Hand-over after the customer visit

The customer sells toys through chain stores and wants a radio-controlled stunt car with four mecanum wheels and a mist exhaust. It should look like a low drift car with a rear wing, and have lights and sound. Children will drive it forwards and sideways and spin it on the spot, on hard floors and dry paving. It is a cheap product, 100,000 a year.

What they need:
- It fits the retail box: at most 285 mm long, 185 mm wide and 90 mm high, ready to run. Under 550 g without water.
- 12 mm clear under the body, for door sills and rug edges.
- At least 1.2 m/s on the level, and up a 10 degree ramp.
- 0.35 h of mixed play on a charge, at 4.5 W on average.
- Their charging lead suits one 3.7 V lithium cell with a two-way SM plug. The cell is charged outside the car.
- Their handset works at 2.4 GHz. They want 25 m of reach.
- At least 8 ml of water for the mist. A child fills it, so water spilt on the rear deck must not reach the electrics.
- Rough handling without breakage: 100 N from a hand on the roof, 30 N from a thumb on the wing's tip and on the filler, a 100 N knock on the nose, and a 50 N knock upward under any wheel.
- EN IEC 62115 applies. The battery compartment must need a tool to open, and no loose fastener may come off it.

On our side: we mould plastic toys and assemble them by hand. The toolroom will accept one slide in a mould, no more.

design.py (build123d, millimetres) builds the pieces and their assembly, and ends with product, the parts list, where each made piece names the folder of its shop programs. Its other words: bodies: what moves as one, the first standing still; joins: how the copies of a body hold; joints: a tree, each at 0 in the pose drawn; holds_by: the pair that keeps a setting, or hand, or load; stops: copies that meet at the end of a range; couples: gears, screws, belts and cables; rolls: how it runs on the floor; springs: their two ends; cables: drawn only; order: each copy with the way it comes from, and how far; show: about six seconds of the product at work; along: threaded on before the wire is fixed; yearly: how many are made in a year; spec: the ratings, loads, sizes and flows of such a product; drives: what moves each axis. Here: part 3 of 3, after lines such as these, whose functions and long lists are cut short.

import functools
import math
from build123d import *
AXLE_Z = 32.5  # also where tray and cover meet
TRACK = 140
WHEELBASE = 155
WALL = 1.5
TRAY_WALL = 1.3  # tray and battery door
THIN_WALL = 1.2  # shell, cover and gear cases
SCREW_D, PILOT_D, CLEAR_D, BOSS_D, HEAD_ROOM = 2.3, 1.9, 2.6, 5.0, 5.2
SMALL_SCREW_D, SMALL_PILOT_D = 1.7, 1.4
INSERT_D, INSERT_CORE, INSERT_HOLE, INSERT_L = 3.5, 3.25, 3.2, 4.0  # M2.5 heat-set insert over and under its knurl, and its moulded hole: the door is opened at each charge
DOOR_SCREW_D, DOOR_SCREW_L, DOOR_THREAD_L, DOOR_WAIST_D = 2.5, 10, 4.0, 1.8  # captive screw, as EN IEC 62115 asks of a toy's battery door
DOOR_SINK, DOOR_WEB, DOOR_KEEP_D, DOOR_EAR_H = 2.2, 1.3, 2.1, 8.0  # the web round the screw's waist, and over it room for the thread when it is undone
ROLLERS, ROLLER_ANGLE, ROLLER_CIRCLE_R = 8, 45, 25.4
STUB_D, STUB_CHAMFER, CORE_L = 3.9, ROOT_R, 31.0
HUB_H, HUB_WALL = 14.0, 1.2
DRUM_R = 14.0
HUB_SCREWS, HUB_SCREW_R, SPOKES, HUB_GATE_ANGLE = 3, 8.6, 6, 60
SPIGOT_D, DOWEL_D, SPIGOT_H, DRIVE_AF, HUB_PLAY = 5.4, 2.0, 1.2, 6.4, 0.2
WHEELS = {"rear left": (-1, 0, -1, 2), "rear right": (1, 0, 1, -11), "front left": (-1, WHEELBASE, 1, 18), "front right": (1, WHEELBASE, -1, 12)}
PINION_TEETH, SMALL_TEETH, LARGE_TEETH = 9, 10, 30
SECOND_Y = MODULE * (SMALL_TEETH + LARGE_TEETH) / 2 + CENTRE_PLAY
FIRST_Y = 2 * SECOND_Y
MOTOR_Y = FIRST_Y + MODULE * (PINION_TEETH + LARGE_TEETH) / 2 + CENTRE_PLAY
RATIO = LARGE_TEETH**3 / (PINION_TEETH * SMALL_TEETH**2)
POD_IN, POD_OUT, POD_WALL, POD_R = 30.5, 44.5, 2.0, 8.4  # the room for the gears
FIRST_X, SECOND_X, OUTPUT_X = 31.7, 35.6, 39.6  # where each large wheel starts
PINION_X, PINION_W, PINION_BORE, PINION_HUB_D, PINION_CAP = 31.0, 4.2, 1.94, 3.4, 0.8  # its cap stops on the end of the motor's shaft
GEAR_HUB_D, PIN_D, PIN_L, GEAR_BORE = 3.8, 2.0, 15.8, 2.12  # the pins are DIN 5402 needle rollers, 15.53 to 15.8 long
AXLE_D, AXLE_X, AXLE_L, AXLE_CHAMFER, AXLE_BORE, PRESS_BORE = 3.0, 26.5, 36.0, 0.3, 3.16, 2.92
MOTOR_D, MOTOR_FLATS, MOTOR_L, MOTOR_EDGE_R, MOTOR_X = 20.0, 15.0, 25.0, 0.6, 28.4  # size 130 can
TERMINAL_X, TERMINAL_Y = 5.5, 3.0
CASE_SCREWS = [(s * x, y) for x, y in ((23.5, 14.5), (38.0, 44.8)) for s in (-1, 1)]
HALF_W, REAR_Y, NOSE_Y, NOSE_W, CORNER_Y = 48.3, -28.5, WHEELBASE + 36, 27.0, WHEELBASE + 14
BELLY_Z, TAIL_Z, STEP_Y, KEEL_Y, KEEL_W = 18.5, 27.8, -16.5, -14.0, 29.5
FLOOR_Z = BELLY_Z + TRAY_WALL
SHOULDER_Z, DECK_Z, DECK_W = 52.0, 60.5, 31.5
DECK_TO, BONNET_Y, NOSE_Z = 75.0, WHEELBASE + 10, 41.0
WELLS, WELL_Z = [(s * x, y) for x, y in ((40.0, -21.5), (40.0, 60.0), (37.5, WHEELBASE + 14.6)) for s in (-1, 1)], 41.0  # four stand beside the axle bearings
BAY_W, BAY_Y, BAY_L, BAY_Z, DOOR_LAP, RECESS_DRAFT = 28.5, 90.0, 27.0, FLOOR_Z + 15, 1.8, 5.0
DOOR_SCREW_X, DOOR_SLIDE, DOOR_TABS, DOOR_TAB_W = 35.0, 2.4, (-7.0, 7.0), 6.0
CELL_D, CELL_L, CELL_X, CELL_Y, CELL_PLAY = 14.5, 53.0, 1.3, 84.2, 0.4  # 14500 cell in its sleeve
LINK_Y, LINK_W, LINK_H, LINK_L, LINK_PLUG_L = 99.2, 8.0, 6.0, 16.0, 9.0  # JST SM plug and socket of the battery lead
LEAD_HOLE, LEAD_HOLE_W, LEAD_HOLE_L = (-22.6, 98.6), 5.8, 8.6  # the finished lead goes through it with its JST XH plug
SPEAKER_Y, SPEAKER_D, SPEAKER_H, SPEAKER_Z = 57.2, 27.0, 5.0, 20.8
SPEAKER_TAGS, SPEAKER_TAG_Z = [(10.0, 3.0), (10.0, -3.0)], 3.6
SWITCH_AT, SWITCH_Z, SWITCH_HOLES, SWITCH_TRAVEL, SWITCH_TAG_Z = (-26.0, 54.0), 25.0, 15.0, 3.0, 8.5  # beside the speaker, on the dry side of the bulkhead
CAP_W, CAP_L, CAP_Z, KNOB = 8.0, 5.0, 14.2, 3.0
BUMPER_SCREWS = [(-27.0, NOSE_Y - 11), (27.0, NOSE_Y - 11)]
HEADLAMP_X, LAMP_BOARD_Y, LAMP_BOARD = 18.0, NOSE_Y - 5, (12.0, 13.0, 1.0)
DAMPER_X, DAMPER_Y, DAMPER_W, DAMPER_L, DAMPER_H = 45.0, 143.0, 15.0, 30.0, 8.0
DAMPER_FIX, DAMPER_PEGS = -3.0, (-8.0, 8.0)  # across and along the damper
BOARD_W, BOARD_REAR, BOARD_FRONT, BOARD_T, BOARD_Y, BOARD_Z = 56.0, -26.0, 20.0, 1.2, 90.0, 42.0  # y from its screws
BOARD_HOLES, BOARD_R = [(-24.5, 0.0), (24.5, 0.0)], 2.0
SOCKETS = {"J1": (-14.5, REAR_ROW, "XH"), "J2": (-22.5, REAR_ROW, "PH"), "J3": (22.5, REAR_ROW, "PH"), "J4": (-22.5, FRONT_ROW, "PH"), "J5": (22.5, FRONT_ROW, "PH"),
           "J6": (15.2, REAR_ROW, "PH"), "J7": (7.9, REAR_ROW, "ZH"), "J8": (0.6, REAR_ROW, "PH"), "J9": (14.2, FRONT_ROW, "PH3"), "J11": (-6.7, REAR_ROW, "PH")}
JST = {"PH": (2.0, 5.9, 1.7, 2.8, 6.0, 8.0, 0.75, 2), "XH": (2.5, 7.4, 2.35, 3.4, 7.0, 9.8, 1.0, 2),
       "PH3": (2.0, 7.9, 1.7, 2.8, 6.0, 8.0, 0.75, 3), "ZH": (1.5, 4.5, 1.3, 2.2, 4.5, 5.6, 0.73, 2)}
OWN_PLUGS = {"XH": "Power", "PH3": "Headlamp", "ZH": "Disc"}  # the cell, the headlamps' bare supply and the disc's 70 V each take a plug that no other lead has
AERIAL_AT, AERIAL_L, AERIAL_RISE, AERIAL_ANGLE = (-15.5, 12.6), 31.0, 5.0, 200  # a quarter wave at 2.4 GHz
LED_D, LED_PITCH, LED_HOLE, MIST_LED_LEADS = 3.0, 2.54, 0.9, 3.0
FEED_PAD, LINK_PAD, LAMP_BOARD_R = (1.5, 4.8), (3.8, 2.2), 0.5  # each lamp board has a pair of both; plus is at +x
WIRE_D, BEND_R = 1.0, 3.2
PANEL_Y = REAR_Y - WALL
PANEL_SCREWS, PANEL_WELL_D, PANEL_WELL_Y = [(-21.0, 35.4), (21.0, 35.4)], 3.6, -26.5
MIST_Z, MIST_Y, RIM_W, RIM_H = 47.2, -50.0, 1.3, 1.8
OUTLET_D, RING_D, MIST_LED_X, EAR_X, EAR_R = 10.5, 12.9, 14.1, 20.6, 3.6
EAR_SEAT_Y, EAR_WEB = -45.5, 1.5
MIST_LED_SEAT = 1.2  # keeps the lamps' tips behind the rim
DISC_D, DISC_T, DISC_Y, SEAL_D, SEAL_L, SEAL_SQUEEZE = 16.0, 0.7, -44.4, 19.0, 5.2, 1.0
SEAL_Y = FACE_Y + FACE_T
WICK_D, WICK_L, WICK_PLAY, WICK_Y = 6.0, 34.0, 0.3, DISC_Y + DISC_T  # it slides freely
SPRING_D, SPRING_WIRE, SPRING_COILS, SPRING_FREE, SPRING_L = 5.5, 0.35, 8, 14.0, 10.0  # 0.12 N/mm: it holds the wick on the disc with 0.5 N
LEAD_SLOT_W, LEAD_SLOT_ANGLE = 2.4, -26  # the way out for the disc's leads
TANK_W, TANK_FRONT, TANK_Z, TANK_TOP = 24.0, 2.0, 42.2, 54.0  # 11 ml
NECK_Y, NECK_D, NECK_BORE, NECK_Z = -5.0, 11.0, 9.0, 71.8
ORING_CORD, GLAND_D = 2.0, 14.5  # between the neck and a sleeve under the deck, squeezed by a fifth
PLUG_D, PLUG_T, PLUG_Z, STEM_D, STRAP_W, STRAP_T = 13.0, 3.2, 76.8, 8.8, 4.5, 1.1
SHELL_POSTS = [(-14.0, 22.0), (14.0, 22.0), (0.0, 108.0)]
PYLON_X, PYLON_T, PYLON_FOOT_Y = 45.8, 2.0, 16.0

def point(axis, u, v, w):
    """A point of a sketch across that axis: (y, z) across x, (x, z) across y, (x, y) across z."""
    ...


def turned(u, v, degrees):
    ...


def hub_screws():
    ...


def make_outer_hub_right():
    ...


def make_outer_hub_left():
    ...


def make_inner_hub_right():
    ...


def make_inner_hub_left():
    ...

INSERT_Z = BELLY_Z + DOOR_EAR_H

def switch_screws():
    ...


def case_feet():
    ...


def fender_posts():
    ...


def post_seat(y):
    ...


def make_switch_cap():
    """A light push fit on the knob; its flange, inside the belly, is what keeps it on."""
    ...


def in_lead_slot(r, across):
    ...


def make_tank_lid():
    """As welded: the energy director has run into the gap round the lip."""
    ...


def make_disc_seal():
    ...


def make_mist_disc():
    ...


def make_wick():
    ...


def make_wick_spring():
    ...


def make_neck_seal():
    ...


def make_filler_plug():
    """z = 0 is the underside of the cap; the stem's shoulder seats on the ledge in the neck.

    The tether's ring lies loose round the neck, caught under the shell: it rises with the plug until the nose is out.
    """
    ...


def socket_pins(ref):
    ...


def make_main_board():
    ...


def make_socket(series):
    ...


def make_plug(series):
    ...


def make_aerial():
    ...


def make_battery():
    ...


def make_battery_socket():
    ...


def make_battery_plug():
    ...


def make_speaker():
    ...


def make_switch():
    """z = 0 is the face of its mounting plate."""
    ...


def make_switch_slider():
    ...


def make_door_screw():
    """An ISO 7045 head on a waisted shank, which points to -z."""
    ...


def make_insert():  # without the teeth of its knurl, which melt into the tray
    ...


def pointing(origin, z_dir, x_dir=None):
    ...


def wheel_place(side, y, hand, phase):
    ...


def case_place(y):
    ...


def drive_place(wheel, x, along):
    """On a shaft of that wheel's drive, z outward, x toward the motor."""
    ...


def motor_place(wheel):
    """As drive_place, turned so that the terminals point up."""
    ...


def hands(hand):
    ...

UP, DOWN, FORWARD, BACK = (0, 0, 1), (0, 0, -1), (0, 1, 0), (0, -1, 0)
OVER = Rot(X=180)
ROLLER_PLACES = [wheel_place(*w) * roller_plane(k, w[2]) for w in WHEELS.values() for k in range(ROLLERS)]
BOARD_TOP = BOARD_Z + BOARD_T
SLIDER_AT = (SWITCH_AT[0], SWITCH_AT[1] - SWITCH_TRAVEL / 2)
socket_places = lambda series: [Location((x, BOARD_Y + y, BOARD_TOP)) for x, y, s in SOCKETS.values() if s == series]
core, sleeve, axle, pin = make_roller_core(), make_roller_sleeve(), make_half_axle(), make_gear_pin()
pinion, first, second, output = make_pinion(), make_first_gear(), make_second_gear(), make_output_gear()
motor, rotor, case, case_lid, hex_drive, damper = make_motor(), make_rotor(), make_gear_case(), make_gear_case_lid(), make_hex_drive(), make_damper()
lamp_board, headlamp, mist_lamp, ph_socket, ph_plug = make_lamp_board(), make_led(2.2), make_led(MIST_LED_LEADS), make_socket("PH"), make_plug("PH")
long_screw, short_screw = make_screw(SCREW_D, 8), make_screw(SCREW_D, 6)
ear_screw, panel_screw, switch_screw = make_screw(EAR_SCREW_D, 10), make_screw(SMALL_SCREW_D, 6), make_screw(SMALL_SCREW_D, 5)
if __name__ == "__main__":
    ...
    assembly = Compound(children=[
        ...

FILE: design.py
        Location() * make_tank_lid(),  # Tank lid-1
        Location((0, NECK_Y, PLUG_Z)) * make_filler_plug(),  # Filler plug-1
        pointing((0, SEAL_Y, MIST_Z), FORWARD, point("y", *turned(1, 0, LEAD_SLOT_ANGLE), 0)) * make_disc_seal(),  # Disc seal-1
        pointing((0, DISC_Y, MIST_Z), FORWARD) * make_mist_disc(),  # Mist disc-1
        pointing((0, WICK_Y, MIST_Z), FORWARD) * make_wick(),  # Wick-1
        pointing((0, WICK_Y + WICK_L, MIST_Z), FORWARD) * make_wick_spring(),  # Wick spring-1
        Location((0, NECK_Y, TANK_TOP + WALL + ORING_CORD / 2)) * make_neck_seal(),  # Neck seal-1
        *[pointing((s * MIST_LED_X, SEAL_Y + MIST_LED_SEAT + 1, MIST_Z), BACK, UP) * mist_lamp for s in (-1, 1)],  # Mist lamp
        *[wheel_place(*w) * make_outer_hub_right() for w in hands(1)],  # Outer hub right
        *[wheel_place(*w) * make_outer_hub_left() for w in hands(-1)],  # Outer hub left
        *[wheel_place(*w) * OVER * make_inner_hub_right() for w in hands(1)],  # Inner hub right
        *[wheel_place(*w) * OVER * make_inner_hub_left() for w in hands(-1)],  # Inner hub left
        *[place * core for place in ROLLER_PLACES],  # Roller core
        *[place * sleeve for place in ROLLER_PLACES],  # Roller sleeve
        *[case_place(y) * case for y in (0, WHEELBASE)],  # Gear case
        *[case_place(y) * case_lid for y in (0, WHEELBASE)],  # Gear case lid
        *[motor_place(w) * motor for w in WHEELS],  # Motor
        *[motor_place(w) * rotor for w in WHEELS],  # Rotor
        *[drive_place(w, PINION_X, MOTOR_Y) * pinion for w in WHEELS],  # Pinion
        *[drive_place(w, POD_IN, FIRST_Y) * first for w in WHEELS],  # First gear

        *[drive_place(w, POD_IN, SECOND_Y) * second for w in WHEELS],  # Second gear
        *[drive_place(w, OUTPUT_X, 0) * output for w in WHEELS],  # Output gear
        *[drive_place(w, AXLE_X, 0) * axle for w in WHEELS],  # Half axle
        *[wheel_place(*w) * OVER * hex_drive for w in WHEELS.values()],  # Hex drive
        *[drive_place(w, (POD_IN + POD_OUT - PIN_L) / 2, y) * pin for w in WHEELS for y in (FIRST_Y, SECOND_Y)],  # Gear pin
        Location((0, BOARD_Y, BOARD_Z)) * make_main_board(),  # Main board-1
        Location((AERIAL_AT[0], BOARD_Y + AERIAL_AT[1], BOARD_TOP), (0, 0, AERIAL_ANGLE)) * make_aerial(),  # Aerial-1
        *[place * ph_socket for place in socket_places("PH")],  # Socket
        *[place * ph_plug for place in socket_places("PH")],  # Plug
        socket_places("XH")[0] * make_socket("XH"),  # Power socket-1
        socket_places("XH")[0] * make_plug("XH"),  # Power plug-1
        socket_places("PH3")[0] * make_socket("PH3"),  # Headlamp socket-1
        socket_places("PH3")[0] * make_plug("PH3"),  # Headlamp plug-1
        socket_places("ZH")[0] * make_socket("ZH"),  # Disc socket-1
        socket_places("ZH")[0] * make_plug("ZH"),  # Disc plug-1
        *[pointing((s * HEADLAMP_X, LAMP_BOARD_Y, AXLE_Z), FORWARD, (-1, 0, 0)) * lamp_board for s in (-1, 1)],  # Lamp board
        *[pointing((s * HEADLAMP_X, LAMP_BOARD_Y + LAMP_BOARD[2], AXLE_Z), FORWARD, (-1, 0, 0)) * headlamp for s in (-1, 1)],  # Headlamp
        pointing((CELL_X, CELL_Y, (FLOOR_Z + BAY_Z) / 2), (1, 0, 0)) * make_battery(),  # Battery-1
        Location((0, LINK_Y, FLOOR_Z + LINK_H)) * make_battery_socket(),  # Battery socket-1
        Location((0, LINK_Y, FLOOR_Z + LINK_H)) * make_battery_plug(),  # Battery plug-1
        Location((0, SPEAKER_Y, SPEAKER_Z)) * make_speaker(),  # Speaker-1
        Location((*SWITCH_AT, SWITCH_Z)) * make_switch(),  # Switch-1
        Location((*SLIDER_AT, SWITCH_Z)) * make_switch_slider(),  # Switch slider-1
        Location((*SLIDER_AT, CAP_Z)) * make_switch_cap(),  # Switch cap-1
        *[wheel_place(*w) * OVER * Pos(x, y, HUB_WALL) * long_screw for w in WHEELS.values() for x, y in hub_screws()],  # Hub screw
        *[wheel_place(*w) * Pos(Z=SPIGOT_H) * long_screw for w in WHEELS.values()],  # Wheel screw
        *[case_place(y) * Pos(*at, WALL + 0.5) * long_screw for y in (0, WHEELBASE) for at in CASE_SCREWS],  # Case screw
        *[Location((*at, AXLE_Z)) * long_screw for at in case_feet()],  # Foot screw
        *[pointing((*at, WELL_Z - WALL), DOWN) * long_screw for at in WELLS],  # Cover screw
        *[pointing((x, y, post_seat(y) - (2.5 if y > DECK_TO else THIN_WALL)), DOWN) * long_screw for x, y in SHELL_POSTS],  # Shell screw
        *[pointing((*at, SHOULDER_Z - THIN_WALL), DOWN) * long_screw for at in fender_posts()],  # Fender screw
        *[pointing((s * (DAMPER_X + DAMPER_FIX), DAMPER_Y, SHOULDER_Z - THIN_WALL), DOWN) * short_screw for s in (-1, 1)],  # Damper screw
        *[pointing((*at, BELLY_Z - WALL), DOWN) * long_screw for at in BUMPER_SCREWS],  # Bumper screw
        *[Location((x, BOARD_Y + y, BOARD_TOP)) * short_screw for x, y in BOARD_HOLES],  # Board screw
        pointing((DOOR_SCREW_X, BAY_Y, INSERT_Z), DOWN) * make_insert(),  # Door insert-1
        pointing((DOOR_SCREW_X, BAY_Y, BELLY_Z + DOOR_SINK), DOWN) * make_door_screw(),  # Door screw-1
        *[pointing((s * EAR_X, EAR_SEAT_Y, MIST_Z), BACK, (1, 0, 1)) * ear_screw for s in (-1, 1)],  # Ear screw
        *[pointing((x, PANEL_WELL_Y, z), BACK) * panel_screw for x, z in PANEL_SCREWS],  # Panel screw
        *[Location((*at, SWITCH_Z + 0.5)) * switch_screw for at in switch_screws()],  # Switch screw
    ])

# ======== Product

def copies(name, count, first=1):
    return [f"{name}-{k}" for k in range(first, first + count)]


def moulded(name, material, finish, **more):
    return {name: {"folder": name.lower().replace(" ", "_"), "material": material, "finish": finish, **more}}


def tapping(d, length, *names, finish="nickel steel"):
    return {name: {"bought": f"TAPPING {d}x{length}", "finish": finish} for name in names}


def put(what, way, travel, **more):
    return {"put": [what] if isinstance(what, str) else what, "from": list(way), "travel": travel, **more}


def way_of(place):
    return [round(v, 5) for v in Plane(place).z_dir]


def lead(colour, *corners):
    """A wire along straight runs, bent round each corner."""
    corners = [Vector(c) for c in corners]
    ways = [(b - a).normalized() for a, b in zip(corners, corners[1:])]
    stations = [(corners[0], ways[0])]
    for corner, a, b in zip(corners[1:], ways, ways[1:]):
        reach = BEND_R * math.tan(math.radians(a.get_angle(b)) / 2)
        stations += [(corner - a * reach, a), (corner + b * reach, b)]
    stations.append((corners[-1], ways[-1]))
    return {"d": WIRE_D, "finish": f"{colour} plastic", "through": [["chassis", [round(v, 2) for v in at], [round(v, 3) for v in way]] for at, way in stations]}


def into_plug(ref, pin):
    """The last corner of a lead, and its end in the plug's first (0) or last (1) way."""
    (x, y), top = socket_pins(ref)[-pin], BOARD_TOP + JST[SOCKETS[ref][2]][5]
    return (x, BOARD_Y + y, top + BEND_R + 0.6), (x, BOARD_Y + y, top)


def up_to_plug(ref, pin, z):
    """From behind the board, at that height, into a plug of its rear row."""
    over, end = into_plug(ref, pin)
    return (over[0], RISER_Y, z), (over[0], RISER_Y, over[2]), over, end


RED, BLACK, BLUE, SMOKE = "#d8201e plastic", "#1b1b1c plastic", "#1f68c4 plastic", "#3c3936 clear"
MOTOR = "130 DC motor 3.7 V 15000 rpm, 0.15 A idle, 0.45 A rated, 3 A stalled, knurled shaft, with suppression capacitor"  # knurl and capacitor are not drawn
SWITCH = "slide switch SS-12F15, 0.5 A, with detent"
LEFT, POLES = (-1, 0, 0), ("red", "black")
sockets, plugs = ([*copies(part.title(), len(socket_places("PH"))), *(f"{use} {part}-1" for use in OWN_PLUGS.values())] for part in ("socket", "plug"))

bodies, joints, couples, drives, joins, wheel_groups, tyres = {"chassis": [], "power slider": ["Switch slider-1", "Switch cap-1"]}, [], [], [], [], [], []
for n, (name, wheel) in enumerate(WHEELS.items(), 1):
    side, y, hand, _ = wheel
    hub = f"hub {'right' if hand > 0 else 'left'}-{hands(hand).index(wheel) + 1}"
    axle, screws, rollers = f"Half axle-{n}", copies("Hub screw", HUB_SCREWS, (n - 1) * HUB_SCREWS + 1), range((n - 1) * ROLLERS + 1, n * ROLLERS + 1)
    shafts = [(f"{name} wheel", 0, [f"Output gear-{n}", axle, f"Hex drive-{n}", f"Inner {hub}", f"Outer {hub}", f"Wheel screw-{n}", *screws]), (f"{name} second gear", SECOND_Y, [f"Second gear-{n}"]),
              (f"{name} first gear", FIRST_Y, [f"First gear-{n}"]), (f"{name} rotor", MOTOR_Y, [f"Pinion-{n}", f"Rotor-{n}"])]
    for body, along, members in shafts:
        bodies[body] = members
        joints.append({"name": body, "type": "hinge", "on": "chassis", "moves": body, "at": list(drive_place(name, (POD_IN + POD_OUT) / 2, along).position), "axis": LEFT})
    for (slow, _, wheel_gear), (fast, _, small_gear), teeth in zip(shafts, shafts[1:], (SMALL_TEETH, SMALL_TEETH, PINION_TEETH)):
        couples.append({"follows": fast, "drive": slow, "ratio": -LARGE_TEETH / teeth, "between": [small_gear[0], wheel_gear[0]]})
    # 2.2 mN m for each ampere over the idle current, and 80 % through the gears; the peak is at the drivers' limit of 2 A, the speed without load
    rated, peak = (round(0.0022 * (amps - 0.15) * 0.8 * RATIO, 3) for amps in (0.45, 2))
    drives.append({"joint": f"{name} wheel", "by": [f"Motor-{n}", f"Rotor-{n}"], "rated": rated, "peak": peak, "speed": 15000 * 6 / RATIO})
    joins += [[f"Pinion-{n}", f"Rotor-{n}", "press"], [f"Output gear-{n}", axle, "press"], [f"Hex drive-{n}", axle, "press"]]
    for k in rollers:
        place = ROLLER_PLACES[k - 1]
        bodies[f"roller {k}"] = [f"Roller core-{k}", f"Roller sleeve-{k}"]
        joints.append({"name": f"roller {k}", "type": "hinge", "on": f"{name} wheel", "moves": f"roller {k}", "at": list(place.position), "axis": way_of(place)})
        joins.append([f"Roller sleeve-{k}", f"Roller core-{k}", "press"])
        wheel_groups.append({"group": f"roller {k}", "steps": [{"put": [f"Roller core-{k}"]}, put(f"Roller sleeve-{k}", way_of(place), CORE_L)]})
    wheel_groups.append({"group": f"{name} wheel", "steps": [{"put": [f"Inner {hub}"]}, put([f"@roller {k}" for k in rollers], (side, 0, 0), 35),
                                                            put(f"Outer {hub}", (side, 0, 0), 25), put(screws, (-side, 0, 0), 30)]})
    tyres.append([f"{name} wheel", *(f"Roller sleeve-{k}" for k in rollers)])

drive_groups = []
for c, pair_of_wheels in enumerate(((1, 2), (3, 4)), 1):
    loads = []
    for n, side in zip(pair_of_wheels, (-1, 1)):
        drive_groups += [{"group": f"motor {n}", "steps": [{"put": [f"Motor-{n}", f"Rotor-{n}"]}, put(f"Pinion-{n}", (side, 0, 0), 10)]},
                         {"group": f"first shaft {n}", "steps": [{"put": [f"Gear pin-{2 * n - 1}"]}, put(f"First gear-{n}", (side, 0, 0), 18)]},
                         {"group": f"second shaft {n}", "steps": [{"put": [f"Gear pin-{2 * n}"]}, put(f"Second gear-{n}", (side, 0, 0), 18)]},
                         {"group": f"axle {n}", "steps": [{"put": [f"Half axle-{n}"]}, put(f"Output gear-{n}", (-side, 0, 0), 22), put(f"Hex drive-{n}", (side, 0, 0), 16)]}]
        meshing = [put(f"@{shaft} {n}", BACK if c == 1 else FORWARD, 4) for shaft in ("first shaft", "second shaft", "axle")]
        drive_groups.append({"group": f"train {n}", "steps": [{"put": [f"@motor {n}"]}, *meshing]})
        loads.append(put(f"@train {n}", UP, 25))
    drive_groups.append({"group": f"drive {c}", "steps": [{"put": [f"Gear case-{c}"]}, *loads, put(f"Gear case lid-{c}", UP, 15), put(copies("Case screw", 4, 4 * c - 3), UP, 15)]})

# Rails: 3.7 V from the protected 500 mAh cell by J1, the resetting fuse F1 (2.6 A) and the power MOSFET Q4; 1.2 A on average and 2.6 A at most, on 3 A plugs. It sags by 0.65 V.
# 3.3 V from the step-up U6 for the controller, 30 mA, and from that 3.0 V by U3 for the receiver, 20 mA.
# The slide switch, on J11, pulls the gate of Q4 down and carries 4 mA. It is the stop: it cuts the drives and all else.
# Motors: the double bridge U4 feeds J4 (front left) and J2 (rear left), U5 feeds J5 and J3 on the right. They brake by shorting, and shut down when hot.
# The shunts R10 and R20 hold the four motors to 2 A together, at a start or a reversal too; a wheel that meets an obstacle takes what the others leave, and all of it when it is driven alone.
# A wheel that is held opens its motor's resetting fuse (F2 to F5, 0.75 A held, 1.5 A tripped) within seconds.
# Mist disc, 110 kHz, 1 W at 70 V from peak to peak, 0.4 A from the cell: Q1 and the tapped coil L1 to J7, the only ZH plug.
# Mist lamps: Q2 to J8. Headlamp boards: Q2 to J9, the only plug with three ways, the middle one empty. Speaker, 8 ohm: Q3 to J6. Aerial: 31 mm of wire on U2. No sensors.
# The disc's leads are 28 AWG, all others thin-walled 24 AWG. They lie in the chassis
LANE_Z, RISER_Y, TERMINAL_Z = 44.0, BOARD_Y + BOARD_REAR - 4, AXLE_Z + MOTOR_FLATS / 2 + 1.5  # over the gear cases; behind the board
cables = []
for ref, side, front in (("J2", -1, False), ("J3", 1, False), ("J4", -1, True), ("J5", 1, True)):
    for pin, colour in enumerate(POLES):
        over, end = into_plug(ref, pin)
        outward, far = (2 * pin - 1) * side, 1 if front else -1
        y = (WHEELBASE - MOTOR_Y if front else MOTOR_Y) + far * outward * TERMINAL_Y
        cables.append(lead(colour, (side * TERMINAL_X, y, TERMINAL_Z), (side * TERMINAL_X, y, 48.5), (over[0], over[1] + far * (7.5 + outward), over[2] - 0.8), over, end))

# from the cell to its plug; from the socket back along the bay, which gives the slack to lift it out, then through the roof and round the pegs
link_z, slack_z, roof_z = FLOOR_Z + LINK_H / 2, BAY_Z - 4, BAY_Z + TRAY_WALL + 1.1
for pin, (colour, s) in enumerate(zip(POLES, (-1, 1))):
    y, tab_x = LINK_Y + s * 1.25, CELL_X - CELL_L / 2 + 3 - s
    cables.append(lead(colour, (tab_x, CELL_Y + 5.6, link_z), (tab_x, y, link_z), (-LINK_PLUG_L, y, link_z)))
    in_bay = [(LINK_L, y, link_z), (LINK_L + 5, y, link_z), (LINK_L + 5, y, slack_z), (LEAD_HOLE[0], y, slack_z), (LEAD_HOLE[0], y, roof_z)]
    winding = [(u + s * 0.85, v, roof_z) for u, v in ((-9, y), (-9, 93), (-15, 87), (-9, 81), (-14.5, 75.5))]
    cables.append(lead(colour, *in_bay, *winding, *up_to_plug("J1", pin, roof_z)))

# the switch: its front and its middle tag; one lead crosses over the other, and both pass behind the battery's
for pin, y in enumerate((SWITCH_TRAVEL, 0)):
    x, tag_y, lane_z = SWITCH_AT[0], SWITCH_AT[1] + y, LANE_Z - 4 * pin
    riser = up_to_plug("J11", pin, lane_z)
    cables.append(lead("yellow", (x, tag_y, SWITCH_Z + SWITCH_TAG_Z), (x, tag_y, lane_z), (riser[0][0], RISER_Y - 10, lane_z), *riser))

for pin, (colour, (x, y)) in enumerate(zip(POLES, SPEAKER_TAGS)):
    cables.append(lead(colour, (x, SPEAKER_Y + y, SPEAKER_Z + SPEAKER_TAG_Z), (x, SPEAKER_Y + y, 32 + 4 * pin), *up_to_plug("J6", pin, LANE_Z)))

# disc and mist lamps: through the tail panel, under the tank, and between the motors' terminals
led_y = SEAL_Y + MIST_LED_SEAT + 1 + MIST_LED_LEADS
for pin, (colour, s) in enumerate(zip(POLES, (1, -1))):
    from_tail = lambda x, z, lane: [(x, PANEL_Y - 2.5, z), (x, -20, z), (lane, 6, z), (lane, 16, LANE_Z), (lane, 50, LANE_Z)]
    on_disc = lambda r, y: point("y", *in_lead_slot(r, -s * 0.6), y)
    cables.append(lead(colour, on_disc(6.8, DISC_Y - WIRE_D / 2), on_disc(12.4, DISC_Y - WIRE_D / 2), on_disc(12.4, -39), *from_tail(7 - s * 0.7, 40.2 - s * 0.7, 2.2 - s * 0.7), *up_to_plug("J7", pin, LANE_Z)))
    x, z = MIST_LED_X, MIST_Z + s * LED_PITCH / 2
    arch = [(x, led_y, z), (x, -35.8 - s * 1.8, z), (6.5, -34.5 - s * 1.5, MIST_Z + 6.5)]
    cables.append(lead(colour, *arch, *((-u, v, w) for u, v, w in reversed(arch))))
    cables.append(lead(colour, (1 - x, led_y - 1, z), (1 - x, -39.3 + s * 0.5, z), *from_tail(-7 - s * 0.7, 40.2 + s * 0.7, -2.2 - s * 0.7), *up_to_plug("J8", pin, LANE_Z)))

# headlamps: from the board to the right one, and on to the left one
for pin, (colour, s) in enumerate(zip(POLES, (1, -1))):
    on_lamp = lambda side, at, back=0: (side * HEADLAMP_X - s * at[0], LAMP_BOARD_Y - back, AXLE_Z + at[1])
    over, end = into_plug("J9", pin)
    ahead = over[1] + 6.6
    cables.append(lead(colour, end, over, (over[0], ahead, over[2]), (over[0], ahead, LANE_Z), (over[0], WHEELBASE + 10, LANE_Z), on_lamp(1, FEED_PAD, 6), on_lamp(1, FEED_PAD)))
    sag = [(x - s * LINK_PAD[0], LAMP_BOARD_Y - 7 + s, AXLE_Z - 1 - s * 1.5) for x in (10, -10)]
    cables.append(lead(colour, on_lamp(1, LINK_PAD), on_lamp(1, LINK_PAD, 4), *sag, on_lamp(-1, LINK_PAD, 4), on_lamp(-1, LINK_PAD)))

product = {
    "name": "RC mecanum stunt car with mist exhaust",
    "yearly": 100000,
    "pieces": {
        **moulded("Tray", "ABS", BLACK), **moulded("Cover", "ABS", BLACK), **moulded("Tail panel", "ABS", BLACK), **moulded("Bumper", "ABS", BLACK),
        **moulded("Battery door", "ABS", BLACK), **moulded("Switch cap", "ABS", BLACK), **moulded("Mist housing", "ABS", BLACK),
        **moulded("Shell", "ABS", RED), **moulded("Wing", "ABS", RED), **moulded("Damper", "ABS", BLUE),
        **moulded("Tank", "ABS", BLACK), **moulded("Tank lid", "ABS", BLACK, set=True),
        **moulded("Filler plug", "silicone", "black rubber"), **moulded("Disc seal", "silicone", "#b9c6c4 rubber"),
        **moulded("Outer hub right", "PC", SMOKE), **moulded("Outer hub left", "PC", SMOKE), **moulded("Inner hub right", "PC", SMOKE), **moulded("Inner hub left", "PC", SMOKE),
        **moulded("Roller core", "acetal (POM)", BLUE), **moulded("Roller sleeve", "TPE", "#dc2a28 rubber"),
        **moulded("Gear case", "ABS", BLACK), **moulded("Gear case lid", "ABS", BLACK),
        **moulded("Hex drive", "PA6", BLACK), **moulded("Pinion", "PA6", "#e6dc9a plastic"), **moulded("First gear", "acetal (POM)", "white plastic"),
        **moulded("Second gear", "acetal (POM)", "white plastic"), **moulded("Output gear", "PA6", "#e6dc9a plastic"),
        "Half axle": {"folder": "half_axle", "material": "bolt steel 23MnB4", "finish": "nickel steel"},
        "Main board": {"folder": "main_board", "material": "FR4", "finish": "green plastic"},
        "Lamp board": {"folder": "lamp_board", "material": "FR4", "finish": "green plastic"},
        "Wick spring": {"folder": "wick_spring", "material": "stainless steel 304", "finish": "stainless steel"},
        "Gear pin": {"bought": f"needle roller DIN 5402 {PIN_D:g} x {PIN_L}", "finish": "steel", "material": "bearing steel 100Cr6", "grams": 0.39},
        "Neck seal": {"bought": f"ORING {NECK_D:g}x{ORING_CORD:g}", "finish": "black rubber", "material": "rubber EPDM"},
        "Motor": {"bought": MOTOR, "finish": "zinc steel", "material": "steel", "grams": 11},
        "Rotor": {"bought": MOTOR, "finish": "steel", "material": "steel", "grams": 5},
        "Battery": {"bought": "Li-ion cell 14500, 3.7 V 500 mAh, with protection board, thermistor and leads", "finish": "#2b7fd0 plastic", "grams": 19},
        "Battery socket": {"bought": "JST SMR-02V connector housing, 3 A", "finish": BLACK, "material": "PA6", "grams": 0.5},
        "Battery plug": {"bought": "JST SMP-02V connector plug, 3 A", "finish": BLACK, "material": "PA6", "grams": 0.5},
        "Socket": {"bought": "JST B2B-PH-K header, 2 A", "finish": "white plastic", "material": "PA6", "grams": 0.15},
        "Plug": {"bought": "JST PHR-2 connector plug, 2 A", "finish": "white plastic", "material": "PA6", "grams": 0.1},
        "Power socket": {"bought": "JST B2B-XH-A header, 3 A", "finish": "white plastic", "material": "PA6", "grams": 0.3},
        "Power plug": {"bought": "JST XHP-2 connector plug, 3 A", "finish": "white plastic", "material": "PA6", "grams": 0.2},
        "Headlamp socket": {"bought": "JST B3B-PH-K header, 2 A", "finish": "white plastic", "material": "PA6", "grams": 0.2},
        "Headlamp plug": {"bought": "JST PHR-3 connector plug, 2 A", "finish": "white plastic", "material": "PA6", "grams": 0.12},
        "Disc socket": {"bought": "JST B2B-ZR header, 1 A", "finish": "white plastic", "material": "PA6", "grams": 0.08},
        "Disc plug": {"bought": "JST ZHR-2 connector plug, 1 A", "finish": "white plastic", "material": "PA6", "grams": 0.05},
        "Switch": {"bought": SWITCH, "finish": "zinc steel", "material": "steel", "grams": 1},
        "Switch slider": {"bought": SWITCH, "finish": BLACK, "material": "PA6", "grams": 0.2},
        "Aerial": {"bought": "2.4 GHz wire aerial, 31 mm, insulated", "finish": "white plastic", "material": "copper", "grams": 0.1},
        "Speaker": {"bought": "speaker 27 mm 8 ohm 0.25 W", "finish": "zinc steel", "grams": 5},
        "Mist disc": {"bought": "piezo mist disc 16 mm 110 kHz 1 W with leads", "finish": "stainless steel", "material": "stainless steel 304", "grams": 0.8},
        "Wick": {"bought": "fibre wick 6 x 34", "finish": "white felt", "material": "felt", "grams": 0.3},
        "Mist lamp": {"bought": "3 mm clear LED, red, 20 mA", "finish": "clear", "grams": 0.15},
        "Headlamp": {"bought": "3 mm clear LED, white, 20 mA", "finish": "clear", "grams": 0.15},
        **tapping(SCREW_D, 8, "Hub screw", "Wheel screw", "Case screw", "Foot screw", "Cover screw", "Shell screw", "Fender screw", "Bumper screw"),
        **tapping(SCREW_D, 6, "Damper screw", "Board screw"),
        "Door screw": {"bought": f"captive pan head screw M{DOOR_SCREW_D}x{DOOR_SCREW_L}, cross recess, waisted shank", "finish": "nickel steel", "material": "steel", "grams": 0.5,
                       "threads": [{"male": True, "d": DOOR_SCREW_D, "pitch": 0.45, "from": [0, 0, DOOR_THREAD_L - DOOR_SCREW_L], "to": [0, 0, -DOOR_SCREW_L]}]},
        "Door insert": {"bought": f"knurled heat-set insert M{DOOR_SCREW_D}, {INSERT_D} x {INSERT_L:g}", "finish": "brass", "material": "brass", "grams": 0.15,
                        "threads": [{"male": False, "d": DOOR_SCREW_D, "pitch": 0.45, "from": [0, 0, 0], "to": [0, 0, -INSERT_L]}]},
        **tapping(2, 10, "Ear screw"), **tapping(SMALL_SCREW_D, 6, "Panel screw", finish="blackened steel"), **tapping(SMALL_SCREW_D, 5, "Switch screw"),
    },
    "bodies": bodies,
    "joins": [
        *joins,
        ["Tank lid-1", "Tank-1", "weld"],  # by ultrasound, on the lid's energy director
        ["Door insert-1", "Tray-1", "press"],  # pressed in hot; its knurl is 0.3 over the moulded hole
        ["Wing-1", "Shell-1", "glue"],  # ABS cement, on the tongue and in the sockets of both pylons
        ["Speaker-1", "Tray-1", "glue"],
        ["Filler plug-1", "Tank lid-1", "press"], ["Neck seal-1", "Tank lid-1", "press"], ["Mist disc-1", "Disc seal-1", "press"], ["Switch cap-1", "Switch slider-1", "press"],
        ["Battery plug-1", "Battery socket-1", "press"],  # it is held by a latch, which is not drawn
        ["Aerial-1", "Main board-1", "solder"],
        *([lamp, "Mist housing-1", "glue"] for lamp in copies("Mist lamp", 2)),
        *([f"Headlamp-{k}", f"Lamp board-{k}", "solder"] for k in (1, 2)),
        *(join for socket, plug in zip(sockets, plugs) for join in ([socket, "Main board-1", "solder"], [plug, socket, "press"])),
    ],
    "joints": [*joints, {"name": "power", "type": "slide", "on": "chassis", "moves": "power slider", "at": [*SLIDER_AT, SWITCH_Z], "axis": FORWARD,
                         "range": [0, SWITCH_TRAVEL], "holds_by": ["Switch-1", "Switch slider-1"]}],
    "stops": [{"joint": "power", "at": end, "between": ["Switch slider-1", "Switch-1"]} for end in (0, SWITCH_TRAVEL)],
    "springs": [{"copy": "Wick spring-1", "from": ["chassis", [0, WICK_Y + WICK_L, MIST_Z]], "to": ["chassis", [0, WICK_Y + WICK_L + SPRING_L, MIST_Z]]}],
    "couples": couples,
    "drives": drives,
    "rolls": {"along": FORWARD, "wheels": tyres},  # it also runs sideways and spins on the spot, with the rollers turning on the floor
    "cables": cables,
    "order": [
        *drive_groups, *wheel_groups,
        {"group": "switch", "steps": [{"put": ["Switch-1", "Switch slider-1"]}, put("Switch cap-1", DOWN, 6)]},
        {"group": "board", "steps": [{"put": ["Main board-1"]}, put([*sockets, "Aerial-1"], UP, 6)]},
        *({"group": f"headlamp {k}", "steps": [{"put": [f"Lamp board-{k}"]}, put(f"Headlamp-{k}", FORWARD, 5)]} for k in (1, 2)),
        {"group": "disc", "steps": [{"put": ["Disc seal-1"]}, put("Mist disc-1", FORWARD, 6)]},
        {"group": "nozzle", "steps": [{"put": ["Mist housing-1"]}, put(copies("Mist lamp", 2), FORWARD, 25)]},
        {"group": "tail", "steps": [{"put": ["Tank-1"]}, put("Wick spring-1", UP, 12), put("Tank lid-1", UP, 10), put("Wick-1", BACK, 40), put("@disc", BACK, 8),
                                    put("Tail panel-1", BACK, 40), put("@nozzle", BACK, 25), put(copies("Ear screw", 2), BACK, 15), put("Neck seal-1", UP, 20)]},
        {"group": "top", "steps": [{"put": ["Cover-1"]}, put(copies("Damper", 2), UP, 6), put(copies("Damper screw", 2), DOWN, 25), put("Filler plug-1", UP, 15),
                                   put("Shell-1", UP, 35), put([*copies("Shell screw", len(SHELL_POSTS)), *copies("Fender screw", 2)], DOWN, 35)]},
        {"put": ["Tray-1"]}, put("Door insert-1", DOWN, 15),
        put("Battery socket-1", DOWN, 15),  # its lead's other end, the power plug, goes ahead of it through the bay's roof
        put("@switch", UP, 25), put(copies("Switch screw", 2), UP, 15), put("Speaker-1", UP, 20),
        put("@drive 1", UP, 25), put("@drive 2", UP, 25), put(copies("Foot screw", 4), UP, 15),
        put("@headlamp 1", UP, 12), put("@headlamp 2", UP, 12),
        put("@board", UP, 10), put(copies("Board screw", 2), UP, 15),
        put("@tail", BACK, 50), put(copies("Panel screw", 2), BACK, 20),
        put(plugs, UP, 10),
        put("@top", UP, 50), put(copies("Cover screw", len(WELLS)), DOWN, 35),
        put("Wing-1", UP, 15),
        put("Bumper-1", DOWN, 15), put(copies("Bumper screw", 2), DOWN, 10),
        *(put(what, (wheel[0], 0, 0), 25) for n, (name, wheel) in enumerate(WHEELS.items(), 1) for what in (f"@{name} wheel", f"Wheel screw-{n}")),
        put("Battery-1", DOWN, 20), {"put": ["Battery plug-1"], "path": [[-8, 0, 0], [0, 0, -10]]},
        {"put": ["Battery door-1"], "path": [[DOOR_SLIDE - 0.1, 0, 0], [0, 0, -10]]}, put("Door screw-1", DOWN, 15),  # it forms its thread through the door's web on the way
    ],
    "show": [
        {"move": {"power": SWITCH_TRAVEL}, "seconds": 0.4},
        {"light": True, "seconds": 0.3},
        {"move": {"roll": 260}, "seconds": 1.8},
        {"move": {"roll": -120}, "seconds": 2.2},
        {"move": {"roll": 0}, "seconds": 1.3},
    ],
    "spec": {"size": [168, 257, 80], "grams": 430, "volts": 3.7, "watts": 4.5, "run_hours": 0.35,
             # a hand leaning on the roof, a thumb on the wing's tip and on the filler, a knock on the bumper and under a wheel
             "loads": [{"on": "Shell-1", "newtons": 100, "way": DOWN, "at": [0, 45, 80]}, {"on": "Wing-1", "newtons": 30, "way": DOWN, "at": [PYLON_X, -32, 78]},
                       {"on": "Tank lid-1", "newtons": 30, "way": DOWN, "at": [0, NECK_Y, NECK_Z]}, {"on": "Bumper-1", "newtons": 100, "way": BACK, "at": [30, NOSE_Y + 12, BELLY_Z]},
                       {"on": "Inner hub right-1", "newtons": 50, "way": UP, "at": [TRACK / 2, 0, AXLE_Z - DRUM_R]}]},
}
